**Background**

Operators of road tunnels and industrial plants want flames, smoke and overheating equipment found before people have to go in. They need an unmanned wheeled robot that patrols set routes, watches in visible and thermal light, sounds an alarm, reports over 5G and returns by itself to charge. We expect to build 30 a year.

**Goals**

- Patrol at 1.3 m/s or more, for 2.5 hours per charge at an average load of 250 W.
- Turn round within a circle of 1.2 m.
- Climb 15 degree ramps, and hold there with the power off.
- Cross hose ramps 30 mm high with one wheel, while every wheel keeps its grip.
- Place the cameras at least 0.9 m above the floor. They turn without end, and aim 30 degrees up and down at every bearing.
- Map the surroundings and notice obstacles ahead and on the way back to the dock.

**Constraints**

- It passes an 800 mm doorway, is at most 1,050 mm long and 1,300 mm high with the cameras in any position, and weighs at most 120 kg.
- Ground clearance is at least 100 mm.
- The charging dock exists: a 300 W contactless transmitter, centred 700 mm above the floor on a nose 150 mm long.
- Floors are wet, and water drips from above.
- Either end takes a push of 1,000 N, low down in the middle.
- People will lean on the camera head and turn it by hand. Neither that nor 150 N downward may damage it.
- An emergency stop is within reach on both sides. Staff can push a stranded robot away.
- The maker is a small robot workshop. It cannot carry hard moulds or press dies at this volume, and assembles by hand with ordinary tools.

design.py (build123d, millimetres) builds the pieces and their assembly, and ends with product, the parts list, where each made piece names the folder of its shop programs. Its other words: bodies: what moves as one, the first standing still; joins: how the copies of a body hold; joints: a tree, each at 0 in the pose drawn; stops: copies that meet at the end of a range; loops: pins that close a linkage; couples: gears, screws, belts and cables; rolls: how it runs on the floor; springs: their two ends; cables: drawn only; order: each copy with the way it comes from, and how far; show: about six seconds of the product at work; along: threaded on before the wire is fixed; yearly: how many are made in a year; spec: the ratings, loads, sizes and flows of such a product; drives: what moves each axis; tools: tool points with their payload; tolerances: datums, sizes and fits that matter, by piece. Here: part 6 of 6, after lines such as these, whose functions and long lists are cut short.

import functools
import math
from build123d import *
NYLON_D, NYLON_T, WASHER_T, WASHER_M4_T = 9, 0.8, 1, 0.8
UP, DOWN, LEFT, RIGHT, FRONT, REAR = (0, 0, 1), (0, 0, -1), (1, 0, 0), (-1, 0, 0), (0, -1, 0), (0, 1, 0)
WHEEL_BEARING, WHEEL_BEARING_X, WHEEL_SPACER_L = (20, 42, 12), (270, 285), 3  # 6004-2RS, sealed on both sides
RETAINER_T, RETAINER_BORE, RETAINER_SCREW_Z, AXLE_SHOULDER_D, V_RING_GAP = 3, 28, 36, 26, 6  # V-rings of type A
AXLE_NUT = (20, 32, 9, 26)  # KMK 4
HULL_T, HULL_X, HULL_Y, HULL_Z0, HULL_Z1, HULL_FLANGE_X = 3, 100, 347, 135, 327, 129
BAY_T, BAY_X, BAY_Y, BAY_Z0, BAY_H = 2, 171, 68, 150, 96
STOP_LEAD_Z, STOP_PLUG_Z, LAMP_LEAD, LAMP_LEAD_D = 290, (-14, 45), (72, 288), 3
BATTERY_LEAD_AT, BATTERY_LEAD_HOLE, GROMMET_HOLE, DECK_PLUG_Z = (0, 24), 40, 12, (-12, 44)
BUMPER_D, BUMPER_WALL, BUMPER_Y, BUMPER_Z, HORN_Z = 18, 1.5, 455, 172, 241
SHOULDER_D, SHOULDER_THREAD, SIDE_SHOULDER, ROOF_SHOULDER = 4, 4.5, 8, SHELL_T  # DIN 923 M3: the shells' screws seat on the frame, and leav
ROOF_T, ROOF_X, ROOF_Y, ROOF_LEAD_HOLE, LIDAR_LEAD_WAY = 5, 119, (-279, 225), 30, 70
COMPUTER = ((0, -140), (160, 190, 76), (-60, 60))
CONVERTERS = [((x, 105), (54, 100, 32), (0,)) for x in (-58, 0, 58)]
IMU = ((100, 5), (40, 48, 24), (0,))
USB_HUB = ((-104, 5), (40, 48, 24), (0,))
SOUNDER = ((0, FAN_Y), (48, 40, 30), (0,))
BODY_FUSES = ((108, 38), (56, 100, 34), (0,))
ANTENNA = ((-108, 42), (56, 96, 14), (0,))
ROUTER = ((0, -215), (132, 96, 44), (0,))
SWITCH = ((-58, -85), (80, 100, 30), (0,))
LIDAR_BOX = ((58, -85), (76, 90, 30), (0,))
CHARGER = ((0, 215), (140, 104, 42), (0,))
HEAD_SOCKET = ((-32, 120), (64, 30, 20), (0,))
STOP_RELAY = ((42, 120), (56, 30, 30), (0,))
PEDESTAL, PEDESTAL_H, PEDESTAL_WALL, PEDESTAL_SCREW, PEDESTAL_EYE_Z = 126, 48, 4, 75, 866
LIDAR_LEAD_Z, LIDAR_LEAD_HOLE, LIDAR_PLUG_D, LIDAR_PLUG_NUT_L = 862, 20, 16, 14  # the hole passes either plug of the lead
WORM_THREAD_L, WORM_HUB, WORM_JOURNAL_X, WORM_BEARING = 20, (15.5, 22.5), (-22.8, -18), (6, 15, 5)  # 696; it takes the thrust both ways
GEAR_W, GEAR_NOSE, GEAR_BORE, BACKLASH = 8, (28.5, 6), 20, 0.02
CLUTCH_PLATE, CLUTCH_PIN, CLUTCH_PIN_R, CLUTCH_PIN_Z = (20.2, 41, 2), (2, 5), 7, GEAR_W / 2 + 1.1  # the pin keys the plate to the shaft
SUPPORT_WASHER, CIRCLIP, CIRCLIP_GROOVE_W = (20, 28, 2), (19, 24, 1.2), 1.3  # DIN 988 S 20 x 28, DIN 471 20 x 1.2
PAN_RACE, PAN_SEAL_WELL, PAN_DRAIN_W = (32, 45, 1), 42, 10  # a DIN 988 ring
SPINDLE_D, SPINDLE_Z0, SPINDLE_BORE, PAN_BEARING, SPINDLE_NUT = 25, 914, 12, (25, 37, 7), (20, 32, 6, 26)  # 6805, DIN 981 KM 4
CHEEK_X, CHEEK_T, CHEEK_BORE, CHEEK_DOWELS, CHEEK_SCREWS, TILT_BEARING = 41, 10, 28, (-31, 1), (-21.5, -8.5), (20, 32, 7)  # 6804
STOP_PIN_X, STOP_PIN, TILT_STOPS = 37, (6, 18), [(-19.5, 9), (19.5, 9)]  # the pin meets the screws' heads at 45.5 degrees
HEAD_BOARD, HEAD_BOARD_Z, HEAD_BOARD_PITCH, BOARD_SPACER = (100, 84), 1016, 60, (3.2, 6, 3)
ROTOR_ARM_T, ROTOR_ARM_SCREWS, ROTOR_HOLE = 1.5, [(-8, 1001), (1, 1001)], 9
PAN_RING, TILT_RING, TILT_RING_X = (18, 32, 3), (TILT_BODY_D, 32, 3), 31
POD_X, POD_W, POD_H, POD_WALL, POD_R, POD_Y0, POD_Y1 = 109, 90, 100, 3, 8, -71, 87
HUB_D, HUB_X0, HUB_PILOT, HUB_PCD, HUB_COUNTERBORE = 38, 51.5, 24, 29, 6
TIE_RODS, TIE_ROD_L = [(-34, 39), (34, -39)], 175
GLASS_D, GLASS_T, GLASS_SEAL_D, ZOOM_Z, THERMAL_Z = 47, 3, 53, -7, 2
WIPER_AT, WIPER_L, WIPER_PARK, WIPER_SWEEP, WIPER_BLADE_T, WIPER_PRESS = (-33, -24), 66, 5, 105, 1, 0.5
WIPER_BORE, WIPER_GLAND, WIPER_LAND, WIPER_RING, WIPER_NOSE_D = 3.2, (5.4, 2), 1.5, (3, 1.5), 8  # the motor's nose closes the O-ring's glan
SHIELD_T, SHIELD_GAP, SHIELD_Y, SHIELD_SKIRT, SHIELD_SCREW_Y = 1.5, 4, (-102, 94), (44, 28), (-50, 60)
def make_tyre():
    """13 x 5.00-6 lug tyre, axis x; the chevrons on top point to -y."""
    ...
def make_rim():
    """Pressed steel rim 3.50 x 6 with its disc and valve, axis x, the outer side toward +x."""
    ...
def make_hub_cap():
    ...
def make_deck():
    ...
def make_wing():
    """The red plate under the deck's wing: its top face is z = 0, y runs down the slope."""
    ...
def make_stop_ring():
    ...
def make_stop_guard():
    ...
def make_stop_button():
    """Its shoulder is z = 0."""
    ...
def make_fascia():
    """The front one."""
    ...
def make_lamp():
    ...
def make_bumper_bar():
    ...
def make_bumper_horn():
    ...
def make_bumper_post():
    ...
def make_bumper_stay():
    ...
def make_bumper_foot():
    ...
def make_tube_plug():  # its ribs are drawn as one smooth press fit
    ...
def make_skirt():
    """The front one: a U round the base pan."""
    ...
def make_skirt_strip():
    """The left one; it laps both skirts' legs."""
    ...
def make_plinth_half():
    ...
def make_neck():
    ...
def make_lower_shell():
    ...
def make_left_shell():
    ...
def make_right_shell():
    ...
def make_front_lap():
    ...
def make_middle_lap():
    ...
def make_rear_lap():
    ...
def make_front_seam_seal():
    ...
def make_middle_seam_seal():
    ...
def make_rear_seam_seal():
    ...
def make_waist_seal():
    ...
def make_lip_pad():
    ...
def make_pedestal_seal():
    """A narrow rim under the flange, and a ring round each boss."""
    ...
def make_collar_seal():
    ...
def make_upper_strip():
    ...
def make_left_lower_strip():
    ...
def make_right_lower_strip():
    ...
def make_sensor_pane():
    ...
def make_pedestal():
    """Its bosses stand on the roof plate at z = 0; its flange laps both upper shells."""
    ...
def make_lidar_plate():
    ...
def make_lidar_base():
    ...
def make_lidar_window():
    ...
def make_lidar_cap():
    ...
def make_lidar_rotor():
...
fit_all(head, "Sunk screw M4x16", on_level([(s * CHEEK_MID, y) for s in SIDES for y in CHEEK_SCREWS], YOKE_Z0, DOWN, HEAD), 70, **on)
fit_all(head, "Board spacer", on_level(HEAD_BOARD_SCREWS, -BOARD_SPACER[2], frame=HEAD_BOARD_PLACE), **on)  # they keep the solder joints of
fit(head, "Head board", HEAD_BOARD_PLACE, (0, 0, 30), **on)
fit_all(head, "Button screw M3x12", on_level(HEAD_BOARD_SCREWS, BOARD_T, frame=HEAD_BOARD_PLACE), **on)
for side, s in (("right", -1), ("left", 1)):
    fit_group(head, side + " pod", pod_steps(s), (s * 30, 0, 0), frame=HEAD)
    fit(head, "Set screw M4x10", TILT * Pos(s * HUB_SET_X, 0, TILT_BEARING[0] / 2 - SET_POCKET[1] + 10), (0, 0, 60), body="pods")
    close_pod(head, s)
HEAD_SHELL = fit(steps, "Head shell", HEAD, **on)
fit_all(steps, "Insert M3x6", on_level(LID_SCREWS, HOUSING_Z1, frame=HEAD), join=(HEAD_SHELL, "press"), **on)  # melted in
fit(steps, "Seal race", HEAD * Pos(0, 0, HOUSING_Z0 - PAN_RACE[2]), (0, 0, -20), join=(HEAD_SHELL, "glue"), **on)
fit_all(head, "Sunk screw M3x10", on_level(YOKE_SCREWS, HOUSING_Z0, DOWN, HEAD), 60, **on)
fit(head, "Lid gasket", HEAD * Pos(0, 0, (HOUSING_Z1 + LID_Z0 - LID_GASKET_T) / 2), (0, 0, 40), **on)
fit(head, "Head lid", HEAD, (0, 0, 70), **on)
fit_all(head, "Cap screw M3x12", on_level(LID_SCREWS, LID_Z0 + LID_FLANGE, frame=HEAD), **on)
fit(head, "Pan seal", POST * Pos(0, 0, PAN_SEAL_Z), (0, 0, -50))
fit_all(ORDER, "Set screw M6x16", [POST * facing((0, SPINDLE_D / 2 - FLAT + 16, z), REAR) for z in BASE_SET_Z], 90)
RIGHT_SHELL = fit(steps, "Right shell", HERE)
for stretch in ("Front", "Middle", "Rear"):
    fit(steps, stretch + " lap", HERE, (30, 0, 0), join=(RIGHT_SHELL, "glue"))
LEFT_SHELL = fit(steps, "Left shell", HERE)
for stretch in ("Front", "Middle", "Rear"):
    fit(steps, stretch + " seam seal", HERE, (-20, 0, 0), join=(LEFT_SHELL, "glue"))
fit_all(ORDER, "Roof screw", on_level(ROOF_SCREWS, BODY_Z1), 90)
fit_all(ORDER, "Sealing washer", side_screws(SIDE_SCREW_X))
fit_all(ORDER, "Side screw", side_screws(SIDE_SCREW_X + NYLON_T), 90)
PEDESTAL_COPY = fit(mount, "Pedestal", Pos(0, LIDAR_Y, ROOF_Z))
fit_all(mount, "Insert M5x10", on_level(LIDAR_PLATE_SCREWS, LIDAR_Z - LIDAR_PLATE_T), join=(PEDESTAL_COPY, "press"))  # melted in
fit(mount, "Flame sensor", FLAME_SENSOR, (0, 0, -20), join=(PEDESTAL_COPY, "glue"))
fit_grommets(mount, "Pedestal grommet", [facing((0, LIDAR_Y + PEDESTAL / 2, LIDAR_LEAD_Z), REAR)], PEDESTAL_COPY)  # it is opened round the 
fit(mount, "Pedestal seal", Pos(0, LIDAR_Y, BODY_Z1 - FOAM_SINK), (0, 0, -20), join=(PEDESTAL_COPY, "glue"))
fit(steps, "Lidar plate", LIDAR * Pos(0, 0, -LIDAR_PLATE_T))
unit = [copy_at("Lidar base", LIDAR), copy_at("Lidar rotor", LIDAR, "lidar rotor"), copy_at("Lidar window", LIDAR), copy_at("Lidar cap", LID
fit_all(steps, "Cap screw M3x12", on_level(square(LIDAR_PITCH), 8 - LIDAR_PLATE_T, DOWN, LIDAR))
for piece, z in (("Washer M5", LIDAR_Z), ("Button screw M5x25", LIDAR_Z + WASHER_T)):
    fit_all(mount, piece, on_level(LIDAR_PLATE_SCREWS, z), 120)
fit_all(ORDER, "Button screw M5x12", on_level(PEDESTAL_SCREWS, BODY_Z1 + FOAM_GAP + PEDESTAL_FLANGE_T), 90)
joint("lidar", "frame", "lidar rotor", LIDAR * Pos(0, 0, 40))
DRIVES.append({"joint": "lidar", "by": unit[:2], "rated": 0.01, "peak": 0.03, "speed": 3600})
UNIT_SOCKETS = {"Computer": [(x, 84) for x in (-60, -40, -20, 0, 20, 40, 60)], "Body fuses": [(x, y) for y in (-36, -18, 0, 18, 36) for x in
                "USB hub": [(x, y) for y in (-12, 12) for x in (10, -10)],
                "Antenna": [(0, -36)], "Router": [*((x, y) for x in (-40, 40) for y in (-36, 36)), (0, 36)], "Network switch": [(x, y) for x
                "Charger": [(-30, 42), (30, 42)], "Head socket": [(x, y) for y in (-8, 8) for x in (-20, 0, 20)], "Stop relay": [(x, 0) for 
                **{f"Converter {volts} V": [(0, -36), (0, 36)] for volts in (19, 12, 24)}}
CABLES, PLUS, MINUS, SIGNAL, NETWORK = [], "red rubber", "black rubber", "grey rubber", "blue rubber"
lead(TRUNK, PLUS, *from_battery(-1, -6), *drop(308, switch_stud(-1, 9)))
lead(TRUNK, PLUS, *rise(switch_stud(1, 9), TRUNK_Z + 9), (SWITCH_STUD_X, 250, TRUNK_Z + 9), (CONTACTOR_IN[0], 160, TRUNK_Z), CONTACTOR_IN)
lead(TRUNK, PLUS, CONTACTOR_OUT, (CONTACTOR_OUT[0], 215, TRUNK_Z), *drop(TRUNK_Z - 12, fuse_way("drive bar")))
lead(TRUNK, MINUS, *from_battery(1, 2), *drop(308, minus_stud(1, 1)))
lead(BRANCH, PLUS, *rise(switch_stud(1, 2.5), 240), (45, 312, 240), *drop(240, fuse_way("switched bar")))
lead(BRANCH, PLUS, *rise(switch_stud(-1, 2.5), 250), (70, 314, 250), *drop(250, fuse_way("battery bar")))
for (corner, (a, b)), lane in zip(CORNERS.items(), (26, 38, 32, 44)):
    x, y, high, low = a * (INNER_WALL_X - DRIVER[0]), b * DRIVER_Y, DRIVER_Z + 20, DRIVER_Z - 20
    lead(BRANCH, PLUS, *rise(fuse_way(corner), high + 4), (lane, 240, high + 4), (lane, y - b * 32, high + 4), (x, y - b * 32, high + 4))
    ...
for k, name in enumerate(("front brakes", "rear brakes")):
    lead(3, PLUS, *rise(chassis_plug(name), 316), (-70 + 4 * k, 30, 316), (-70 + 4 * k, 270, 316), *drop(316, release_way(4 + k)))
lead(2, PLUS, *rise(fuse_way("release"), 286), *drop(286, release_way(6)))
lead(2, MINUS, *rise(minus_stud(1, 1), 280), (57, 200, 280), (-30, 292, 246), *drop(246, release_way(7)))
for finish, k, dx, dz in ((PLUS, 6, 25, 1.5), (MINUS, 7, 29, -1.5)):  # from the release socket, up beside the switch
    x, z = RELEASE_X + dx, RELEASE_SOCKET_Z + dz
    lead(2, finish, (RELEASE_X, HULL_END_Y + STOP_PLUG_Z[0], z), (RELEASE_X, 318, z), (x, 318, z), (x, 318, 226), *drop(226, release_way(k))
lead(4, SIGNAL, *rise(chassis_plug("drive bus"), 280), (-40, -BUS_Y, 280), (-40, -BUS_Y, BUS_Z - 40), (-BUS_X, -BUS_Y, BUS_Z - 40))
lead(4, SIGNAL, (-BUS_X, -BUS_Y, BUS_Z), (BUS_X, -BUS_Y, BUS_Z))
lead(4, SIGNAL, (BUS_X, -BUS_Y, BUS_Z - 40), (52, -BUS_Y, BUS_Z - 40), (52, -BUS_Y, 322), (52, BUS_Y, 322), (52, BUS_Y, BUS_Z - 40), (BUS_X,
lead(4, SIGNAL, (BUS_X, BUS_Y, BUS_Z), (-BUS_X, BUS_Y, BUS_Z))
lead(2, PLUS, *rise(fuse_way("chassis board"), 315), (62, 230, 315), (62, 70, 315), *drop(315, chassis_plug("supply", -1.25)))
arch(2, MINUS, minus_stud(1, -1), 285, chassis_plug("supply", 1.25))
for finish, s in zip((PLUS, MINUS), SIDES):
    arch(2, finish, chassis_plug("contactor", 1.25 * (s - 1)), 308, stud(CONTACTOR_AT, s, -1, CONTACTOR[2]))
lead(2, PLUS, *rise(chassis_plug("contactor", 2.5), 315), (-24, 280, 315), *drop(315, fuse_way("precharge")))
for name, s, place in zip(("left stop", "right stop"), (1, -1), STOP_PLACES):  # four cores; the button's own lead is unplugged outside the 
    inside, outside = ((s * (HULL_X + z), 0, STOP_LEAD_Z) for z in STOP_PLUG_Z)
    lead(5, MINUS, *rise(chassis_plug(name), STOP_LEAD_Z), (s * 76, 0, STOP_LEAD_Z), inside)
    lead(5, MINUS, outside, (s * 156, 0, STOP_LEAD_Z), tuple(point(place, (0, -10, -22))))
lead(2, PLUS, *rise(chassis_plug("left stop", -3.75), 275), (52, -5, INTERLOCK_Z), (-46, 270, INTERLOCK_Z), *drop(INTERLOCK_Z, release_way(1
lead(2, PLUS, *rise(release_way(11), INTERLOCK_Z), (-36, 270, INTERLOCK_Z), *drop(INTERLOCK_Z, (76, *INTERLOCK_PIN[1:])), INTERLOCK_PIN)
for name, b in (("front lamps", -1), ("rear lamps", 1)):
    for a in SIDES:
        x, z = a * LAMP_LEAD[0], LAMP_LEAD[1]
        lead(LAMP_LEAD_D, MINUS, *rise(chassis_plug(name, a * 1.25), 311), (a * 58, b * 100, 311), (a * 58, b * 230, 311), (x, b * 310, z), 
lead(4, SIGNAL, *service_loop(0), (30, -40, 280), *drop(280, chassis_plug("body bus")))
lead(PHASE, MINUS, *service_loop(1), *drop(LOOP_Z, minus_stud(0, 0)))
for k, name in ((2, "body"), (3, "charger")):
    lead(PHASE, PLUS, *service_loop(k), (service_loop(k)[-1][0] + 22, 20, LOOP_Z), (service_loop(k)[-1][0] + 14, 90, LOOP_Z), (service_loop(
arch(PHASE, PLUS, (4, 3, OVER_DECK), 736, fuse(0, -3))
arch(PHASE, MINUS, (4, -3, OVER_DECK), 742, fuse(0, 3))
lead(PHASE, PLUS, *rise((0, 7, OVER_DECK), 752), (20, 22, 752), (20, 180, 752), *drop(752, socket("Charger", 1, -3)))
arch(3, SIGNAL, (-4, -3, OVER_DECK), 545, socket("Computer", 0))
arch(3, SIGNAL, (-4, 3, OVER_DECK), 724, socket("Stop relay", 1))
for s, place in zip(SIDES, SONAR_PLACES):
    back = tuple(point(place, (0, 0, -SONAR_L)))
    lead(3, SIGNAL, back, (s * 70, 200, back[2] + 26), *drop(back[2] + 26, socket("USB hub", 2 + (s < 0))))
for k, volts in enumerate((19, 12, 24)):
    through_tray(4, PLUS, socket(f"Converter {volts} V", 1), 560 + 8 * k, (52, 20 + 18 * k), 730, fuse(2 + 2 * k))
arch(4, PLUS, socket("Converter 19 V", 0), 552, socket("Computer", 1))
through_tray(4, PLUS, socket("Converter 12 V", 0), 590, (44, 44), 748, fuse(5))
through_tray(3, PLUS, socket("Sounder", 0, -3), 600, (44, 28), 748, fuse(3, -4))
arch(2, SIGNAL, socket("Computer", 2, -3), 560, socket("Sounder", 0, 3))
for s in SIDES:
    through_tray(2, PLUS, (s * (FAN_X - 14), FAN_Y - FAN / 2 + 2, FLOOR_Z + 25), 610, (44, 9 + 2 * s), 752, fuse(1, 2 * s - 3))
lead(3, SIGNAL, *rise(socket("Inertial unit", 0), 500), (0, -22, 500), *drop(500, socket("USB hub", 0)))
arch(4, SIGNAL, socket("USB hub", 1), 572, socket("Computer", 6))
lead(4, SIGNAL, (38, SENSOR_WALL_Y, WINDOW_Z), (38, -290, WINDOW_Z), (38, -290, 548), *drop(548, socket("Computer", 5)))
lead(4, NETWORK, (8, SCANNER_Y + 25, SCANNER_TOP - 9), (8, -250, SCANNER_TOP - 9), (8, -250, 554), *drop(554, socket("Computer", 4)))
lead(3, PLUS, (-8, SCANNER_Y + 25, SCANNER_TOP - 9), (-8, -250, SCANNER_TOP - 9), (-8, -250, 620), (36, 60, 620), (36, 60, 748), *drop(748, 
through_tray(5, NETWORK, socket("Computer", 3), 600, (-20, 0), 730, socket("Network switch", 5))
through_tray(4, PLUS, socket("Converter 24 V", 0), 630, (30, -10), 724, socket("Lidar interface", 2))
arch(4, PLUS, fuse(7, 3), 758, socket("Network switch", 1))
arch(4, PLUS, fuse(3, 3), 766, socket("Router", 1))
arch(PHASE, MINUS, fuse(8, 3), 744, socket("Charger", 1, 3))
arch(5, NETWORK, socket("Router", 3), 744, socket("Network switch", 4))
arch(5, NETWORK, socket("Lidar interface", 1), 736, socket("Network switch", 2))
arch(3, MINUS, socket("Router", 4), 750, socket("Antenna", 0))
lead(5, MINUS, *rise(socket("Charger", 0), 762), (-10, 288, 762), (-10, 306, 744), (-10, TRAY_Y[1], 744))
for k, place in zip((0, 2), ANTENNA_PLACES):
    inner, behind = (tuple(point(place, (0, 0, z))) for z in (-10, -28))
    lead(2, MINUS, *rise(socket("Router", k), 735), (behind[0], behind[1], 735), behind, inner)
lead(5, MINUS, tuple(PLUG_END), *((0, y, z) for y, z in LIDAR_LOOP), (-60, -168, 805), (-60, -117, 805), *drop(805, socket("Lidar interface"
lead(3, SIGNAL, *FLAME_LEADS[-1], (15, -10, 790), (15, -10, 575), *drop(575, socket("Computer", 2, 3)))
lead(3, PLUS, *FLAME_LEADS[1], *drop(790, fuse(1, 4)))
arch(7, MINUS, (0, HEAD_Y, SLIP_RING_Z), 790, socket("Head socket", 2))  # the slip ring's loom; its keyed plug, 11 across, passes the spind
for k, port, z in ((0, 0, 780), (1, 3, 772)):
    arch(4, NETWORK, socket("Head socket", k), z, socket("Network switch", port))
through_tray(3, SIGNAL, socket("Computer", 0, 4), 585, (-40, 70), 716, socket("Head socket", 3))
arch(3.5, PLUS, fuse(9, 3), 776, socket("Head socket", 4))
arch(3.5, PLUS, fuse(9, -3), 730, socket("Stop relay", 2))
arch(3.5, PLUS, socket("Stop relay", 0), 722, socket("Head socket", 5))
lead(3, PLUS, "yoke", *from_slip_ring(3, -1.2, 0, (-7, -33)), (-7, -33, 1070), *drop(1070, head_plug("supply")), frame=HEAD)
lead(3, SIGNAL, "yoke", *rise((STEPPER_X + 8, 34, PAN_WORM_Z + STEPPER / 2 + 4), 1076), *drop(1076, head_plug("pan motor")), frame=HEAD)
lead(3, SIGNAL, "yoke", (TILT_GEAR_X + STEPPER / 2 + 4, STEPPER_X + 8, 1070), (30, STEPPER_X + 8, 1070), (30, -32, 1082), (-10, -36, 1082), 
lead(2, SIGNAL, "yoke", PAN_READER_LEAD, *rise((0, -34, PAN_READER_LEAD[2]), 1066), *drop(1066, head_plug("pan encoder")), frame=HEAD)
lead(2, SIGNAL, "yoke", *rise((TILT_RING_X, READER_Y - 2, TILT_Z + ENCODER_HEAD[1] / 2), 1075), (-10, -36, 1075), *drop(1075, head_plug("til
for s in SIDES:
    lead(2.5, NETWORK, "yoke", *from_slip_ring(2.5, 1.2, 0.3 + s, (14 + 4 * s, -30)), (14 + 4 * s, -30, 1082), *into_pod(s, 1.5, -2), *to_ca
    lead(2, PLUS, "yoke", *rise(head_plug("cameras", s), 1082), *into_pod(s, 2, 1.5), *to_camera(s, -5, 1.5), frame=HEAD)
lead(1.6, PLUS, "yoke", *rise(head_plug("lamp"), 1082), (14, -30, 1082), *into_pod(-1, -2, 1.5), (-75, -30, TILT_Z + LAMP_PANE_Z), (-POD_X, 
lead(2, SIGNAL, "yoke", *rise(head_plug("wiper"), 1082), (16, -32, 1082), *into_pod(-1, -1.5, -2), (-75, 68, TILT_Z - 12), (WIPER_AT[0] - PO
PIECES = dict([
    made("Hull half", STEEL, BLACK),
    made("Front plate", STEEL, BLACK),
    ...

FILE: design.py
if __name__ == "__main__":
    hull_half = make_hull_half()
    door_frame = make_door_frame()
    battery_door = make_battery_door()
    suspension_bracket = make_suspension_bracket()
    damper_ear = make_damper_ear()
    bumper_bar = make_bumper_bar()
    bumper_horn = make_bumper_horn()
    bumper_post = make_bumper_post()
    bumper_stay = make_bumper_stay()
    bumper_foot = make_bumper_foot()
    stop_ring = make_stop_ring()
    battery_pad = make_battery_pad()
    door_pad = make_door_pad()
    door_gasket = make_door_gasket()
    plate_gasket = make_plate_gasket()
    wing = make_wing()
    fascia_part = make_fascia()
    hub_cap = make_hub_cap()
    suspension_arm = make_suspension_arm()
    upright = make_upright()
    bearing_retainer = make_bearing_retainer()
    worm_retainer = make_worm_retainer()
    axle = make_axle()
    axle_spacer = make_axle_spacer()
    upright_spacer = make_upright_spacer()
    rail = make_rail()
    lower_post = make_lower_post()
    upper_post = make_upper_post()
    pillar = make_pillar()
    head_standoff = make_head_standoff()
    skirt = make_skirt()
    plinth_half = make_plinth_half()
    upper_strip = make_upper_strip()
    rear_cover = make_rear_cover()
    worm_bracket = make_worm_bracket()
    seal_plate = make_seal_plate()
    pod_hub = make_pod_hub()
    worm = make_worm()
    worm_wheel = make_worm_wheel()
    pod_gasket = make_pod_gasket()
    window_seal = make_window_seal()
    drive_collar = make_drive_collar()
    drive_plate = make_drive_plate()
    skirt_strip = make_skirt_strip()
    lip_pad = make_lip_pad()
    clutch_plate = make_clutch_plate()
    pod_panel = make_pod_panel()
    pod_pad = make_pod_pad()
    tyre = make_tyre()
    rim = make_rim()
    wheel_gearbox = make_wheel_gearbox()
    wheel_motor = make_wheel_motor()
    wheel_brake = make_wheel_brake()
    gearbox_output = make_gearbox_output()
    cardan_hub = make_cardan_hub()
    cardan_cross = make_cardan_cross()
    cardan_shaft = make_cardan_shaft()
    damper_body = make_damper_body()
    damper_rod = make_damper_rod()
    damper_spring = make_damper_spring()
    servo_driver = make_servo_driver()
    stop_plug = make_stop_plug()
    stop_plug_nut = make_nut(GROMMET_HOLE, 15, 3)
    stop_button = make_stop_button()
    stop_guard = make_stop_guard()
    panel_nut = make_nut(22, 27, 5)
    lamp = make_lamp()
    tube_plug = make_tube_plug()
    small_grommet = make_grommet(GROMMET_HOLE, HULL_T, LAMP_LEAD_D)
    pivot_bush = make_bush()
    axle_nut = make_slotted_nut(*AXLE_NUT)
    clutch_spring = make_disc_spring()
    roof_screw = make_cover_screw(ROOF_SHOULDER)
    side_screw = make_cover_screw(SIDE_SHOULDER)
    shoulder_screw_8x90 = make_shoulder_screw(90)
    shoulder_screw_8x80 = make_shoulder_screw(80)
    shoulder_screw_8x25 = make_shoulder_screw(25)
    t_nut = make_t_nut()
    ultrasonic_sensor = make_ultrasonic_sensor()
    fan = make_fan()
    antenna_socket = make_antenna_socket()
    antenna_nut = make_nut(6, 8, 2)
    encoder_head = make_encoder_head()
    stepper = make_stepper()
    stepper_shaft = make_stepper_shaft()
    hub_seal = make_v_ring(AXLE_SHOULDER_D)
    tilt_seal = make_v_ring(HUB_D)
    lamp_lens = make_lamp_lens()
    shield_spacer = sleeve(3.2, 7, SHIELD_GAP)
    board_spacer = sleeve(*BOARD_SPACER)
    bearing_6004_inner_ring = make_inner_ring(*WHEEL_BEARING)
    bearing_6004_outer_ring = make_outer_ring(*WHEEL_BEARING)
    bearing_6805_inner_ring = make_inner_ring(*PAN_BEARING)
    bearing_6805_outer_ring = make_outer_ring(*PAN_BEARING)
    bearing_6804_inner_ring = make_inner_ring(*TILT_BEARING)
    bearing_6804_outer_ring = make_outer_ring(*TILT_BEARING)
    bearing_696_inner_ring = make_inner_ring(*WORM_BEARING)
    bearing_696_outer_ring = make_outer_ring(*WORM_BEARING)
    clinch_nut_m6 = make_clinch_nut(6, 11, 4)
    clinch_nut_m4 = make_clinch_nut(4, 7.9, 2)
    lock_nut_m3 = make_nut(3, 5.5, 2.4, 1.6)
    washer_m4 = sleeve(4.3, 9, WASHER_M4_T)
    washer_m5 = sleeve(5.3, 10, WASHER_T)
    sealing_washer = sleeve(4.3, NYLON_D, NYLON_T)
    worm_washer = sleeve(3.2, 8, WASHER_T)
    retainer_screw__thread_lock = make_button_screw(5, 12)
    worm_screw__thread_lock = make_button_screw(3, 8)
    lock_nut_m6 = make_nut(6, 10, 5.2, 1.8)
    lock_nut_m4 = make_nut(4, 7, 3.2, 1.8)
    wheel_bolt__thread_lock = make_hex_bolt(8, 12)
    tapping_screw = make_tapping_screw(16)
    tie_rod = make_tie_rod(TIE_ROD_L)
    standoff_m3x8 = make_standoff(3, 8)
    standoff_m4x6 = make_standoff(4, 6)
    standoff_m4x12 = make_standoff(4, 12)
    cap_screw_m5x16 = make_cap_screw(5, 16)
    cap_screw_m6x12 = make_cap_screw(6, 12)
    button_screw_m4x8 = make_button_screw(4, 8)
    set_screw_m5x8 = make_set_screw(5, 8)
    button_screw_m3x6 = make_button_screw(3, 6)
    button_screw_m4x10 = make_button_screw(4, 10)
    stud_m4x10 = make_clinch_stud(4, 10)
    button_screw_m3x12 = make_button_screw(3, 12)
    cap_screw_m5x10 = make_cap_screw(5, 10)
    button_screw_m3x8 = make_button_screw(3, 8)
    button_screw_m5x10 = make_button_screw(5, 10)
    cap_screw_m4x16 = make_cap_screw(4, 16)
    cap_screw_m4x30 = make_cap_screw(4, 30)
    insert_m5x10 = make_insert(5, 10)
    cap_screw_m6x16 = make_cap_screw(6, 16)
    sunk_screw_m5x16 = make_sunk_screw(5, 16)
    cap_screw_m3x12 = make_cap_screw(3, 12)
    button_screw_m5x25 = make_button_screw(5, 25)
    dowel_4x16 = make_dowel(4, 16)
    clutch_pin = make_spring_pin(*CLUTCH_PIN)
    cap_screw_m3x30 = make_cap_screw(3, 30)
    set_screw_m3x4 = make_set_screw(3, 4)
    button_screw_m4x12 = make_button_screw(4, 12)
    cap_screw_m3x10 = make_cap_screw(3, 10)
    cap_screw_m5x8 = make_cap_screw(5, 8)
    sunk_screw_m4x16 = make_sunk_screw(4, 16)
    button_screw_m3x10 = make_button_screw(3, 10)
    set_screw_m4x10 = make_set_screw(4, 10)
    button_screw_m4x20 = make_button_screw(4, 20)
    button_screw_m4x40 = make_button_screw(4, 40)
    insert_m3x6 = make_insert(3, 6)
    sunk_screw_m3x10 = make_sunk_screw(3, 10)
    set_screw_m6x16 = make_set_screw(6, 16)
    button_screw_m5x12 = make_button_screw(5, 12)
    assembly = Compound(children=[
        *[place * hull_half for place in PLACES["Hull half"]],  # Hull half
        PLACES["Front plate"][0] * make_front_plate(),  # Front plate-1
        PLACES["Rear plate"][0] * make_rear_plate(),  # Rear plate-1
        PLACES["Bay floor"][0] * make_bay_floor(),  # Bay floor-1
        PLACES["Bay roof"][0] * make_bay_roof(),  # Bay roof-1
        *[place * door_frame for place in PLACES["Door frame"]],  # Door frame
        *[place * battery_door for place in PLACES["Battery door"]],  # Battery door
        *[place * suspension_bracket for place in PLACES["Suspension bracket"]],  # Suspension bracket
        *[place * damper_ear for place in PLACES["Damper ear"]],  # Damper ear
        *[place * bumper_bar for place in PLACES["Bumper bar"]],  # Bumper bar
        *[place * bumper_horn for place in PLACES["Bumper horn"]],  # Bumper horn
        *[place * bumper_post for place in PLACES["Bumper post"]],  # Bumper post
        *[place * bumper_stay for place in PLACES["Bumper stay"]],  # Bumper stay
        *[place * bumper_foot for place in PLACES["Bumper foot"]],  # Bumper foot
        *[place * stop_ring for place in PLACES["Stop ring"]],  # Stop ring
        *[place * battery_pad for place in PLACES["Battery pad"]],  # Battery pad
        *[place * door_pad for place in PLACES["Door pad"]],  # Door pad
        *[place * door_gasket for place in PLACES["Door gasket"]],  # Door gasket
        *[place * plate_gasket for place in PLACES["Plate gasket"]],  # Plate gasket
        PLACES["Front seam seal"][0] * make_front_seam_seal(),  # Front seam seal-1
        PLACES["Middle seam seal"][0] * make_middle_seam_seal(),  # Middle seam seal-1
        PLACES["Rear seam seal"][0] * make_rear_seam_seal(),  # Rear seam seal-1
        PLACES["Waist seal"][0] * make_waist_seal(),  # Waist seal-1
        PLACES["Pedestal seal"][0] * make_pedestal_seal(),  # Pedestal seal-1
        PLACES["Collar seal"][0] * make_collar_seal(),  # Collar seal-1
        PLACES["Chassis board"][0] * make_chassis_board(),  # Chassis board-1
        PLACES["Head board"][0] * make_head_board(),  # Head board-1
        PLACES["Deck"][0] * make_deck(),  # Deck-1
        *[place * wing for place in PLACES["Wing"]],  # Wing
        *[place * fascia_part for place in PLACES["Fascia"]],  # Fascia
        *[place * hub_cap for place in PLACES["Hub cap"]],  # Hub cap
        *[place * suspension_arm for place in PLACES["Suspension arm"]],  # Suspension arm
        *[place * upright for place in PLACES["Upright"]],  # Upright
        *[place * bearing_retainer for place in PLACES["Bearing retainer"]],  # Bearing retainer
        *[place * worm_retainer for place in PLACES["Worm retainer"]],  # Worm retainer
        PLACES["Fan gasket"][0] * make_fan_gasket(),  # Fan gasket-1
        *[place * axle for place in PLACES["Axle"]],  # Axle
        *[place * axle_spacer for place in PLACES["Axle spacer"]],  # Axle spacer
        *[place * upright_spacer for place in PLACES["Upright spacer"]],  # Upright spacer
        PLACES["Spindle spacer"][0] * make_spindle_spacer(),  # Spindle spacer-1
        PLACES["Yoke spacer"][0] * make_yoke_spacer(),  # Yoke spacer-1
        *[place * rail for place in PLACES["Rail"]],  # Rail
        *[place * lower_post for place in PLACES["Lower post"]],  # Lower post
        *[place * upper_post for place in PLACES["Upper post"]],  # Upper post
        *[place * pillar for place in PLACES["Pillar"]],  # Pillar
        *[place * head_standoff for place in PLACES["Head standoff"]],  # Head standoff
        PLACES["Lidar plate"][0] * make_lidar_plate(),  # Lidar plate-1
        PLACES["Base pan"][0] * make_base_pan(),  # Base pan-1
        PLACES["Floor plate"][0] * make_floor_plate(),  # Floor plate-1
        PLACES["Tray"][0] * make_tray(),  # Tray-1
        PLACES["Roof plate"][0] * make_roof_plate(),  # Roof plate-1
        PLACES["Rotor arm"][0] * make_rotor_arm(),  # Rotor arm-1
        *[place * skirt for place in PLACES["Skirt"]],  # Skirt
        PLACES["Left sunshield"][0] * make_left_sunshield(),  # Left sunshield-1
        PLACES["Right sunshield"][0] * make_right_sunshield(),  # Right sunshield-1
        *[place * plinth_half for place in PLACES["Plinth half"]],  # Plinth half
        PLACES["Lower shell"][0] * make_lower_shell(),  # Lower shell-1
        PLACES["Left shell"][0] * make_left_shell(),  # Left shell-1
        PLACES["Right shell"][0] * make_right_shell(),  # Right shell-1
        PLACES["Neck"][0] * make_neck(),  # Neck-1
        PLACES["Pedestal"][0] * make_pedestal(),  # Pedestal-1
        PLACES["Head shell"][0] * make_head_shell(),  # Head shell-1
        PLACES["Head lid"][0] * make_head_lid(),  # Head lid-1
        PLACES["Collar"][0] * make_collar(),  # Collar-1
        PLACES["Sensor bracket"][0] * make_sensor_bracket(),  # Sensor bracket-1
        PLACES["Wiper arm"][0] * make_wiper_arm(),  # Wiper arm-1
        *[place * upper_strip for place in PLACES["Upper strip"]],  # Upper strip
        PLACES["Left lower strip"][0] * make_left_lower_strip(),  # Left lower strip-1
        PLACES["Right lower strip"][0] * make_right_lower_strip(),  # Right lower strip-1
        PLACES["Sensor pane"][0] * make_sensor_pane(),  # Sensor pane-1
        PLACES["Lamp pane"][0] * make_lamp_pane(),  # Lamp pane-1
        PLACES["Head base"][0] * make_head_base(),  # Head base-1
        *[place * rear_cover for place in PLACES["Rear cover"]],  # Rear cover
        PLACES["Thermal cover"][0] * make_thermal_cover(),  # Thermal cover-1
        PLACES["Zoom cover"][0] * make_zoom_cover(),  # Zoom cover-1
        PLACES["Left pod tube"][0] * make_left_pod_tube(),  # Left pod tube-1
        PLACES["Right pod tube"][0] * make_right_pod_tube(),  # Right pod tube-1
        PLACES["Yoke plate"][0] * make_yoke_plate(),  # Yoke plate-1
        PLACES["Left cheek"][0] * make_left_cheek(),  # Left cheek-1
        PLACES["Right cheek"][0] * make_right_cheek(),  # Right cheek-1
        *[place * worm_bracket for place in PLACES["Worm bracket"]],  # Worm bracket
        *[place * seal_plate for place in PLACES["Seal plate"]],  # Seal plate
        *[place * pod_hub for place in PLACES["Pod hub"]],  # Pod hub
        PLACES["Zoom saddle"][0] * make_zoom_saddle(),  # Zoom saddle-1
        PLACES["Thermal saddle"][0] * make_thermal_saddle(),  # Thermal saddle-1
        PLACES["Pan spindle"][0] * make_pan_spindle(),  # Pan spindle-1
        PLACES["Tilt shaft"][0] * make_tilt_shaft(),  # Tilt shaft-1
        *[place * worm for place in PLACES["Worm"]],  # Worm
        *[place * worm_wheel for place in PLACES["Worm wheel"]],  # Worm wheel
        *[place * pod_gasket for place in PLACES["Pod gasket"]],  # Pod gasket
        PLACES["Lid gasket"][0] * make_lid_gasket(),  # Lid gasket-1
        *[place * window_seal for place in PLACES["Window seal"]],  # Window seal
        PLACES["Wiper blade"][0] * make_wiper_blade(),  # Wiper blade-1

        PLACES["Hull rim"][0] * make_hull_rim(),  # Hull rim-1
        *[place * drive_collar for place in PLACES["Drive collar"]],  # Drive collar
        *[place * drive_plate for place in PLACES["Drive plate"]],  # Drive plate
        PLACES["Deck gasket"][0] * make_deck_gasket(),  # Deck gasket-1
        *[place * skirt_strip for place in PLACES["Skirt strip"]],  # Skirt strip
        PLACES["Front lap"][0] * make_front_lap(),  # Front lap-1
        PLACES["Middle lap"][0] * make_middle_lap(),  # Middle lap-1
        PLACES["Rear lap"][0] * make_rear_lap(),  # Rear lap-1
        *[place * lip_pad for place in PLACES["Lip pad"]],  # Lip pad
        *[place * clutch_plate for place in PLACES["Clutch plate"]],  # Clutch plate
        PLACES["Tilt spacer"][0] * make_tilt_spacer(),  # Tilt spacer-1
        *[place * pod_panel for place in PLACES["Pod panel"]],  # Pod panel
        *[place * pod_pad for place in PLACES["Pod pad"]],  # Pod pad
        *[place * tyre for place in PLACES["Tyre"]],  # Tyre
        *[place * rim for place in PLACES["Rim"]],  # Rim
        *[place * wheel_gearbox for place in PLACES["Wheel gearbox"]],  # Wheel gearbox
        *[place * wheel_motor for place in PLACES["Wheel motor"]],  # Wheel motor
        *[place * wheel_brake for place in PLACES["Wheel brake"]],  # Wheel brake
        *[place * gearbox_output for place in PLACES["Gearbox output"]],  # Gearbox output
        *[place * cardan_hub for place in PLACES["Cardan hub"]],  # Cardan hub
        *[place * cardan_cross for place in PLACES["Cardan cross"]],  # Cardan cross
        *[place * cardan_shaft for place in PLACES["Cardan shaft"]],  # Cardan shaft
        *[place * damper_body for place in PLACES["Damper body"]],  # Damper body
        *[place * damper_rod for place in PLACES["Damper rod"]],  # Damper rod
        *[place * damper_spring for place in PLACES["Damper spring"]],  # Damper spring
        *[place * servo_driver for place in PLACES["Servo driver"]],  # Servo driver
        PLACES["Battery"][0] * make_battery(),  # Battery-1
        PLACES["Contactor"][0] * make_contactor(),  # Contactor-1
        PLACES["Minus bar"][0] * make_minus_bar(),  # Minus bar-1
        PLACES["Main fuses"][0] * make_main_fuses(),  # Main fuses-1
        PLACES["Deck plug"][0] * make_deck_plug(),  # Deck plug-1
        PLACES["Main switch"][0] * make_main_switch(),  # Main switch-1
        PLACES["Release switch"][0] * make_release_switch(),  # Release switch-1
        PLACES["Release socket"][0] * make_release_socket(),  # Release socket-1
        *[place * stop_plug for place in PLACES["Stop plug"]],  # Stop plug
        *[place * stop_plug_nut for place in PLACES["Stop plug nut"]],  # Stop plug nut
        *[place * stop_button for place in PLACES["Stop button"]],  # Stop button
        *[place * stop_guard for place in PLACES["Stop guard"]],  # Stop guard
        *[place * panel_nut for place in PLACES["Panel nut"]],  # Panel nut
        *[place * lamp for place in PLACES["Lamp"]],  # Lamp
        *[place * tube_plug for place in PLACES["Tube plug"]],  # Tube plug
        *[place * small_grommet for place in PLACES["Small grommet"]],  # Small grommet
        PLACES["Large grommet"][0] * make_grommet(BATTERY_LEAD_HOLE, BAY_T, 34),  # Large grommet-1
        PLACES["Pedestal grommet"][0] * make_grommet(LIDAR_LEAD_HOLE, PEDESTAL_WALL, 5),  # Pedestal grommet-1
        PLACES["Roof grommet"][0] * make_grommet(ROOF_LEAD_HOLE, ROOF_T, 24),  # Roof grommet-1
        PLACES["Rotor grommet"][0] * make_grommet(ROTOR_HOLE, ROTOR_ARM_T, 5.6),  # Rotor grommet-1
        *[place * pivot_bush for place in PLACES["Pivot bush"]],  # Pivot bush
        *[place * axle_nut for place in PLACES["Axle nut"]],  # Axle nut
        PLACES["Spindle nut"][0] * make_slotted_nut(*SPINDLE_NUT),  # Spindle nut-1
        *[place * clutch_spring for place in PLACES["Clutch spring"]],  # Clutch spring
        PLACES["Support washer"][0] * sleeve(*SUPPORT_WASHER),  # Support washer-1
        PLACES["Circlip"][0] * make_circlip(),  # Circlip-1
        *[place * roof_screw for place in PLACES["Roof screw"]],  # Roof screw
        *[place * side_screw for place in PLACES["Side screw"]],  # Side screw
        *[place * shoulder_screw_8x90 for place in PLACES["Shoulder screw 8x90"]],  # Shoulder screw 8x90
        *[place * shoulder_screw_8x80 for place in PLACES["Shoulder screw 8x80"]],  # Shoulder screw 8x80
        *[place * shoulder_screw_8x25 for place in PLACES["Shoulder screw 8x25"]],  # Shoulder screw 8x25
        *[place * t_nut for place in PLACES["T-nut"]],  # T-nut
        PLACES["Computer"][0] * make_unit(COMPUTER, UNIT_SOCKETS["Computer"], fins=True),  # Computer-1
        PLACES["Converter 19 V"][0] * make_unit(CONVERTERS[0], UNIT_SOCKETS["Converter 19 V"]),  # Converter 19 V-1
        PLACES["Converter 12 V"][0] * make_unit(CONVERTERS[1], UNIT_SOCKETS["Converter 12 V"]),  # Converter 12 V-1
        PLACES["Converter 24 V"][0] * make_unit(CONVERTERS[2], UNIT_SOCKETS["Converter 24 V"]),  # Converter 24 V-1
        PLACES["Body fuses"][0] * make_unit(BODY_FUSES, UNIT_SOCKETS["Body fuses"]),  # Body fuses-1
        PLACES["Inertial unit"][0] * make_unit(IMU, UNIT_SOCKETS["Inertial unit"]),  # Inertial unit-1
        PLACES["USB hub"][0] * make_unit(USB_HUB, UNIT_SOCKETS["USB hub"]),  # USB hub-1
        PLACES["Sounder"][0] * make_unit(SOUNDER, UNIT_SOCKETS["Sounder"]),  # Sounder-1
        PLACES["Antenna"][0] * make_unit(ANTENNA, UNIT_SOCKETS["Antenna"]),  # Antenna-1
        PLACES["Router"][0] * make_unit(ROUTER, UNIT_SOCKETS["Router"]),  # Router-1
        PLACES["Network switch"][0] * make_unit(SWITCH, UNIT_SOCKETS["Network switch"]),  # Network switch-1
        PLACES["Lidar interface"][0] * make_unit(LIDAR_BOX, UNIT_SOCKETS["Lidar interface"]),  # Lidar interface-1
        PLACES["Charger"][0] * make_unit(CHARGER, UNIT_SOCKETS["Charger"], fins=True),  # Charger-1
        PLACES["Head socket"][0] * make_unit(HEAD_SOCKET, UNIT_SOCKETS["Head socket"]),  # Head socket-1
        PLACES["Stop relay"][0] * make_unit(STOP_RELAY, UNIT_SOCKETS["Stop relay"]),  # Stop relay-1
        *[place * ultrasonic_sensor for place in PLACES["Ultrasonic sensor"]],  # Ultrasonic sensor
        PLACES["Charging coil"][0] * make_charging_coil(),  # Charging coil-1
        *[place * fan for place in PLACES["Fan"]],  # Fan
        PLACES["Laser scanner"][0] * make_scanner(),  # Laser scanner-1
        PLACES["Depth camera"][0] * make_depth_camera(),  # Depth camera-1
        *[place * antenna_socket for place in PLACES["Antenna socket"]],  # Antenna socket
        *[place * antenna_nut for place in PLACES["Antenna nut"]],  # Antenna nut
        PLACES["Flame sensor"][0] * make_flame_sensor(),  # Flame sensor-1
        PLACES["Lidar base"][0] * make_lidar_base(),  # Lidar base-1
        PLACES["Lidar window"][0] * make_lidar_window(),  # Lidar window-1
        PLACES["Lidar cap"][0] * make_lidar_cap(),  # Lidar cap-1
        PLACES["Lidar rotor"][0] * make_lidar_rotor(),  # Lidar rotor-1
        PLACES["Lidar plug"][0] * make_lidar_plug(),  # Lidar plug-1
        PLACES["Lidar plug nut"][0] * make_lidar_plug_nut(),  # Lidar plug nut-1
        PLACES["Pan encoder ring"][0] * sleeve(*PAN_RING),  # Pan encoder ring-1
        PLACES["Tilt encoder ring"][0] * sleeve(*TILT_RING),  # Tilt encoder ring-1
        *[place * encoder_head for place in PLACES["Encoder head"]],  # Encoder head
        *[place * stepper for place in PLACES["Stepper"]],  # Stepper
        *[place * stepper_shaft for place in PLACES["Stepper shaft"]],  # Stepper shaft
        PLACES["Slip ring stator"][0] * make_slip_ring_stator(),  # Slip ring stator-1
        PLACES["Slip ring rotor"][0] * make_slip_ring_rotor(),  # Slip ring rotor-1
        PLACES["Pan seal"][0] * make_v_ring(GEAR_NOSE[0]),  # Pan seal-1
        *[place * hub_seal for place in PLACES["Hub seal"]],  # Hub seal
        *[place * tilt_seal for place in PLACES["Tilt seal"]],  # Tilt seal
        PLACES["Seal race"][0] * sleeve(*PAN_RACE),  # Seal race-1
        PLACES["Zoom camera"][0] * make_zoom_camera(),  # Zoom camera-1
        PLACES["Thermal camera"][0] * make_thermal_camera(),  # Thermal camera-1
        PLACES["Zoom window"][0] * make_round_window(),  # Zoom window-1
        PLACES["Thermal window"][0] * make_round_window(),  # Thermal window-1
        PLACES["Infrared lamp"][0] * make_infrared_lamp(),  # Infrared lamp-1
        *[place * lamp_lens for place in PLACES["Lamp lens"]],  # Lamp lens
        PLACES["Wiper motor"][0] * make_wiper_motor(),  # Wiper motor-1
        PLACES["Wiper shaft"][0] * make_wiper_shaft(),  # Wiper shaft-1
        PLACES["Lead bush"][0] * make_lead_bush(),  # Lead bush-1
        *[place * shield_spacer for place in PLACES["Shield spacer"]],  # Shield spacer
        *[place * board_spacer for place in PLACES["Board spacer"]],  # Board spacer
        PLACES["Wiper seal"][0] * make_o_ring(*WIPER_RING),  # Wiper seal-1
        *[place * bearing_6004_inner_ring for place in PLACES["Bearing 6004-2RS inner ring"]],  # Bearing 6004-2RS inner ring
        *[place * bearing_6004_outer_ring for place in PLACES["Bearing 6004-2RS outer ring"]],  # Bearing 6004-2RS outer ring
        *[place * bearing_6805_inner_ring for place in PLACES["Bearing 6805 inner ring"]],  # Bearing 6805 inner ring
        *[place * bearing_6805_outer_ring for place in PLACES["Bearing 6805 outer ring"]],  # Bearing 6805 outer ring
        *[place * bearing_6804_inner_ring for place in PLACES["Bearing 6804 inner ring"]],  # Bearing 6804 inner ring
        *[place * bearing_6804_outer_ring for place in PLACES["Bearing 6804 outer ring"]],  # Bearing 6804 outer ring
        *[place * bearing_696_inner_ring for place in PLACES["Bearing 696 inner ring"]],  # Bearing 696 inner ring
        *[place * bearing_696_outer_ring for place in PLACES["Bearing 696 outer ring"]],  # Bearing 696 outer ring
        *[place * clinch_nut_m6 for place in PLACES["Clinch nut M6"]],  # Clinch nut M6
        *[place * clinch_nut_m4 for place in PLACES["Clinch nut M4"]],  # Clinch nut M4
        *[place * lock_nut_m3 for place in PLACES["Lock nut M3"]],  # Lock nut M3
        *[place * washer_m4 for place in PLACES["Washer M4"]],  # Washer M4
        *[place * washer_m5 for place in PLACES["Washer M5"]],  # Washer M5
        *[place * sealing_washer for place in PLACES["Sealing washer"]],  # Sealing washer
        *[place * worm_washer for place in PLACES["Worm washer"]],  # Worm washer
        *[place * retainer_screw__thread_lock for place in PLACES["Retainer screw, thread lock"]],  # Retainer screw, thread lock
        *[place * worm_screw__thread_lock for place in PLACES["Worm screw, thread lock"]],  # Worm screw, thread lock
        *[place * lock_nut_m6 for place in PLACES["Lock nut M6"]],  # Lock nut M6
        *[place * lock_nut_m4 for place in PLACES["Lock nut M4"]],  # Lock nut M4
        *[place * wheel_bolt__thread_lock for place in PLACES["Wheel bolt, thread lock"]],  # Wheel bolt, thread lock
        *[place * tapping_screw for place in PLACES["Tapping screw"]],  # Tapping screw
        *[place * tie_rod for place in PLACES["Tie rod"]],  # Tie rod
        *[place * standoff_m3x8 for place in PLACES["Standoff M3x8"]],  # Standoff M3x8
        *[place * standoff_m4x6 for place in PLACES["Standoff M4x6"]],  # Standoff M4x6
        *[place * standoff_m4x12 for place in PLACES["Standoff M4x12"]],  # Standoff M4x12
        *[place * cap_screw_m5x16 for place in PLACES["Cap screw M5x16"]],  # Cap screw M5x16
        *[place * cap_screw_m6x12 for place in PLACES["Cap screw M6x12"]],  # Cap screw M6x12
        *[place * button_screw_m4x8 for place in PLACES["Button screw M4x8"]],  # Button screw M4x8
        *[place * set_screw_m5x8 for place in PLACES["Set screw M5x8"]],  # Set screw M5x8
        *[place * button_screw_m3x6 for place in PLACES["Button screw M3x6"]],  # Button screw M3x6
        *[place * button_screw_m4x10 for place in PLACES["Button screw M4x10"]],  # Button screw M4x10
        *[place * stud_m4x10 for place in PLACES["Stud M4x10"]],  # Stud M4x10
        *[place * button_screw_m3x12 for place in PLACES["Button screw M3x12"]],  # Button screw M3x12
        *[place * cap_screw_m5x10 for place in PLACES["Cap screw M5x10"]],  # Cap screw M5x10
        *[place * button_screw_m3x8 for place in PLACES["Button screw M3x8"]],  # Button screw M3x8
        *[place * button_screw_m5x10 for place in PLACES["Button screw M5x10"]],  # Button screw M5x10
        *[place * cap_screw_m4x16 for place in PLACES["Cap screw M4x16"]],  # Cap screw M4x16
        *[place * cap_screw_m4x30 for place in PLACES["Cap screw M4x30"]],  # Cap screw M4x30
        *[place * insert_m5x10 for place in PLACES["Insert M5x10"]],  # Insert M5x10
        *[place * cap_screw_m6x16 for place in PLACES["Cap screw M6x16"]],  # Cap screw M6x16
        *[place * sunk_screw_m5x16 for place in PLACES["Sunk screw M5x16"]],  # Sunk screw M5x16
        *[place * cap_screw_m3x12 for place in PLACES["Cap screw M3x12"]],  # Cap screw M3x12
        *[place * button_screw_m5x25 for place in PLACES["Button screw M5x25"]],  # Button screw M5x25
        *[place * dowel_4x16 for place in PLACES["Dowel 4x16"]],  # Dowel 4x16
        *[place * clutch_pin for place in PLACES["Clutch pin"]],  # Clutch pin
        *[place * cap_screw_m3x30 for place in PLACES["Cap screw M3x30"]],  # Cap screw M3x30
        *[place * set_screw_m3x4 for place in PLACES["Set screw M3x4"]],  # Set screw M3x4
        *[place * button_screw_m4x12 for place in PLACES["Button screw M4x12"]],  # Button screw M4x12
        PLACES["Stop pin"][0] * make_dowel(*STOP_PIN),  # Stop pin-1
        *[place * cap_screw_m3x10 for place in PLACES["Cap screw M3x10"]],  # Cap screw M3x10
        *[place * cap_screw_m5x8 for place in PLACES["Cap screw M5x8"]],  # Cap screw M5x8
        *[place * sunk_screw_m4x16 for place in PLACES["Sunk screw M4x16"]],  # Sunk screw M4x16
        *[place * button_screw_m4x20 for place in PLACES["Button screw M4x20"]],  # Button screw M4x20
        *[place * button_screw_m3x10 for place in PLACES["Button screw M3x10"]],  # Button screw M3x10
        *[place * set_screw_m4x10 for place in PLACES["Set screw M4x10"]],  # Set screw M4x10
        *[place * button_screw_m4x40 for place in PLACES["Button screw M4x40"]],  # Button screw M4x40
        *[place * insert_m3x6 for place in PLACES["Insert M3x6"]],  # Insert M3x6
        *[place * sunk_screw_m3x10 for place in PLACES["Sunk screw M3x10"]],  # Sunk screw M3x10

        *[place * set_screw_m6x16 for place in PLACES["Set screw M6x16"]],  # Set screw M6x16
        *[place * button_screw_m5x12 for place in PLACES["Button screw M5x12"]],  # Button screw M5x12
    ])

product = {
    "name": "Fire monitoring patrol robot",
    "yearly": 30,
    "pieces": PIECES,
    "bodies": BODIES,
    "joins": JOINS,
    "joints": JOINTS,
    "stops": STOPS,
    "loops": LOOPS,
    "couples": COUPLES,
    "springs": SPRINGS,
    "drives": DRIVES,
    "rolls": {"along": list(FRONT), "wheels": WHEELS},
    "tools": [{"on": "Zoom cover-1", "at": point(POD_FACES[-1], (0, ZOOM_Z, 0)), "payload_kg": 0}],
    # Supply rails
    #   24 V, 90 A, 240 A for 3 s: battery with its 125 A fuse, main switch, contactor, on 16 mm2; all returns meet on the minus bar
    #   24 V drive rail: contactor, a 30 A fuse and 6 mm2 to each servo driver (20 A, 60 A for 3 s); each feeds its motor on 3 x 4 mm2, reads its encoder and hangs on the drive bus (CAN)
    #   24 V, 5 A: main fuses, chassis board; it switches the four lamps, the four brakes and the contactor's coil
    #   precharge, 3 A: a fuse on the drive rail's bar and a lead to the chassis board, which charges that rail and reads it to find a welded contactor
    #   stop circuit, two channels through both buttons: one feeds the coil and the brakes; either one cuts the drivers' safe torque off inputs and drops the stop relay; the board compares them
    #   brake release, 3 A from the battery's side of the main switch: three contacts of the key switch change the brakes' common plus and each pair's minus over from the board to this feed, so that a dead robot can be pushed;
    #     its fourth opens the stop channel that feeds the coil, the precharge and the drivers' safe torque off;
    #     a portable 24 V pack can feed the same terminals through the release socket, and a diode in the battery's lead keeps that current from a flat battery
    #   24 V, 15 A body rail: main fuses, deck plug, body fuses, the three converters
    #   charging, 29 V, 10 A: charging coil, charger, a pin of its own in the deck plug, a 15 A fuse, the battery's side of the main switch; switched off, the robot is dead and still charges
    #   19 V, 6 A: computer, with the depth camera on USB, the ultrasonic sensors and inertial unit on its USB hub, flame sensor on an input, the sounder's trigger, the body bus and the head's bus (CAN)
    #   12 V, 10 A: body fuses, then router with its antenna, network switch, sounder, fans, laser scanner, flame sensor and, through head socket and slip ring, the head board
    #   24 V, 4 A regulated: lidar interface, lidar
    #   head board, 12 V, 1 A: inputs for the absolute encoders of pan, tilt and wiper, a switch for the infrared lamp, both cameras' supply
    #   head motors, 12 V, 1 A, through the stop relay and slip ring ways of their own: a stepper driver each for pan and tilt, a bridge for the wiper
    #   on both boards, only twins with the same pin-out share a plug's series and number of ways
    "cables": CABLES,
    "order": ORDER,
    "show": [
        {"move": {"roll": 500, "pan": 40, "lidar": 1440}, "seconds": 2},
        {"move": {"pan": -60, "tilt": 35, "lidar": 2880}, "seconds": 2},
        {"move": {"pan": -20, "tilt": -35, "wiper": WIPER_SWEEP, "lidar": 4320}, "seconds": 2},
        {"move": {"roll": 0, "pan": 0, "tilt": 0, "wiper": 0, "lidar": 5760}, "seconds": 2},
    ],
    # The dowels' holes are reamed through plate and cheek at once, and the cheek's then opened to size; the programs make each piece alone
    "tolerances": {"together": [["Yoke plate", "Left cheek"], ["Yoke plate", "Right cheek"]]},
    "spec": {"size": [698, 930, 1096], "grams": 95000, "volts": 24, "watts": 250, "run_hours": 2.5,
             "loads": [{"joint": "front left wheel", "newton_metres": WHEEL_RATED}, {"on": "Bumper bar-1", "newtons": 1000, "way": list(REAR), "at": [0, -BUMPER_Y, BUMPER_Z]},
                       {"on": "Left pod tube-1", "newtons": 150, "way": list(DOWN), "at": point(PODS[1], (0, 0, POD_H / 2))}]},
}
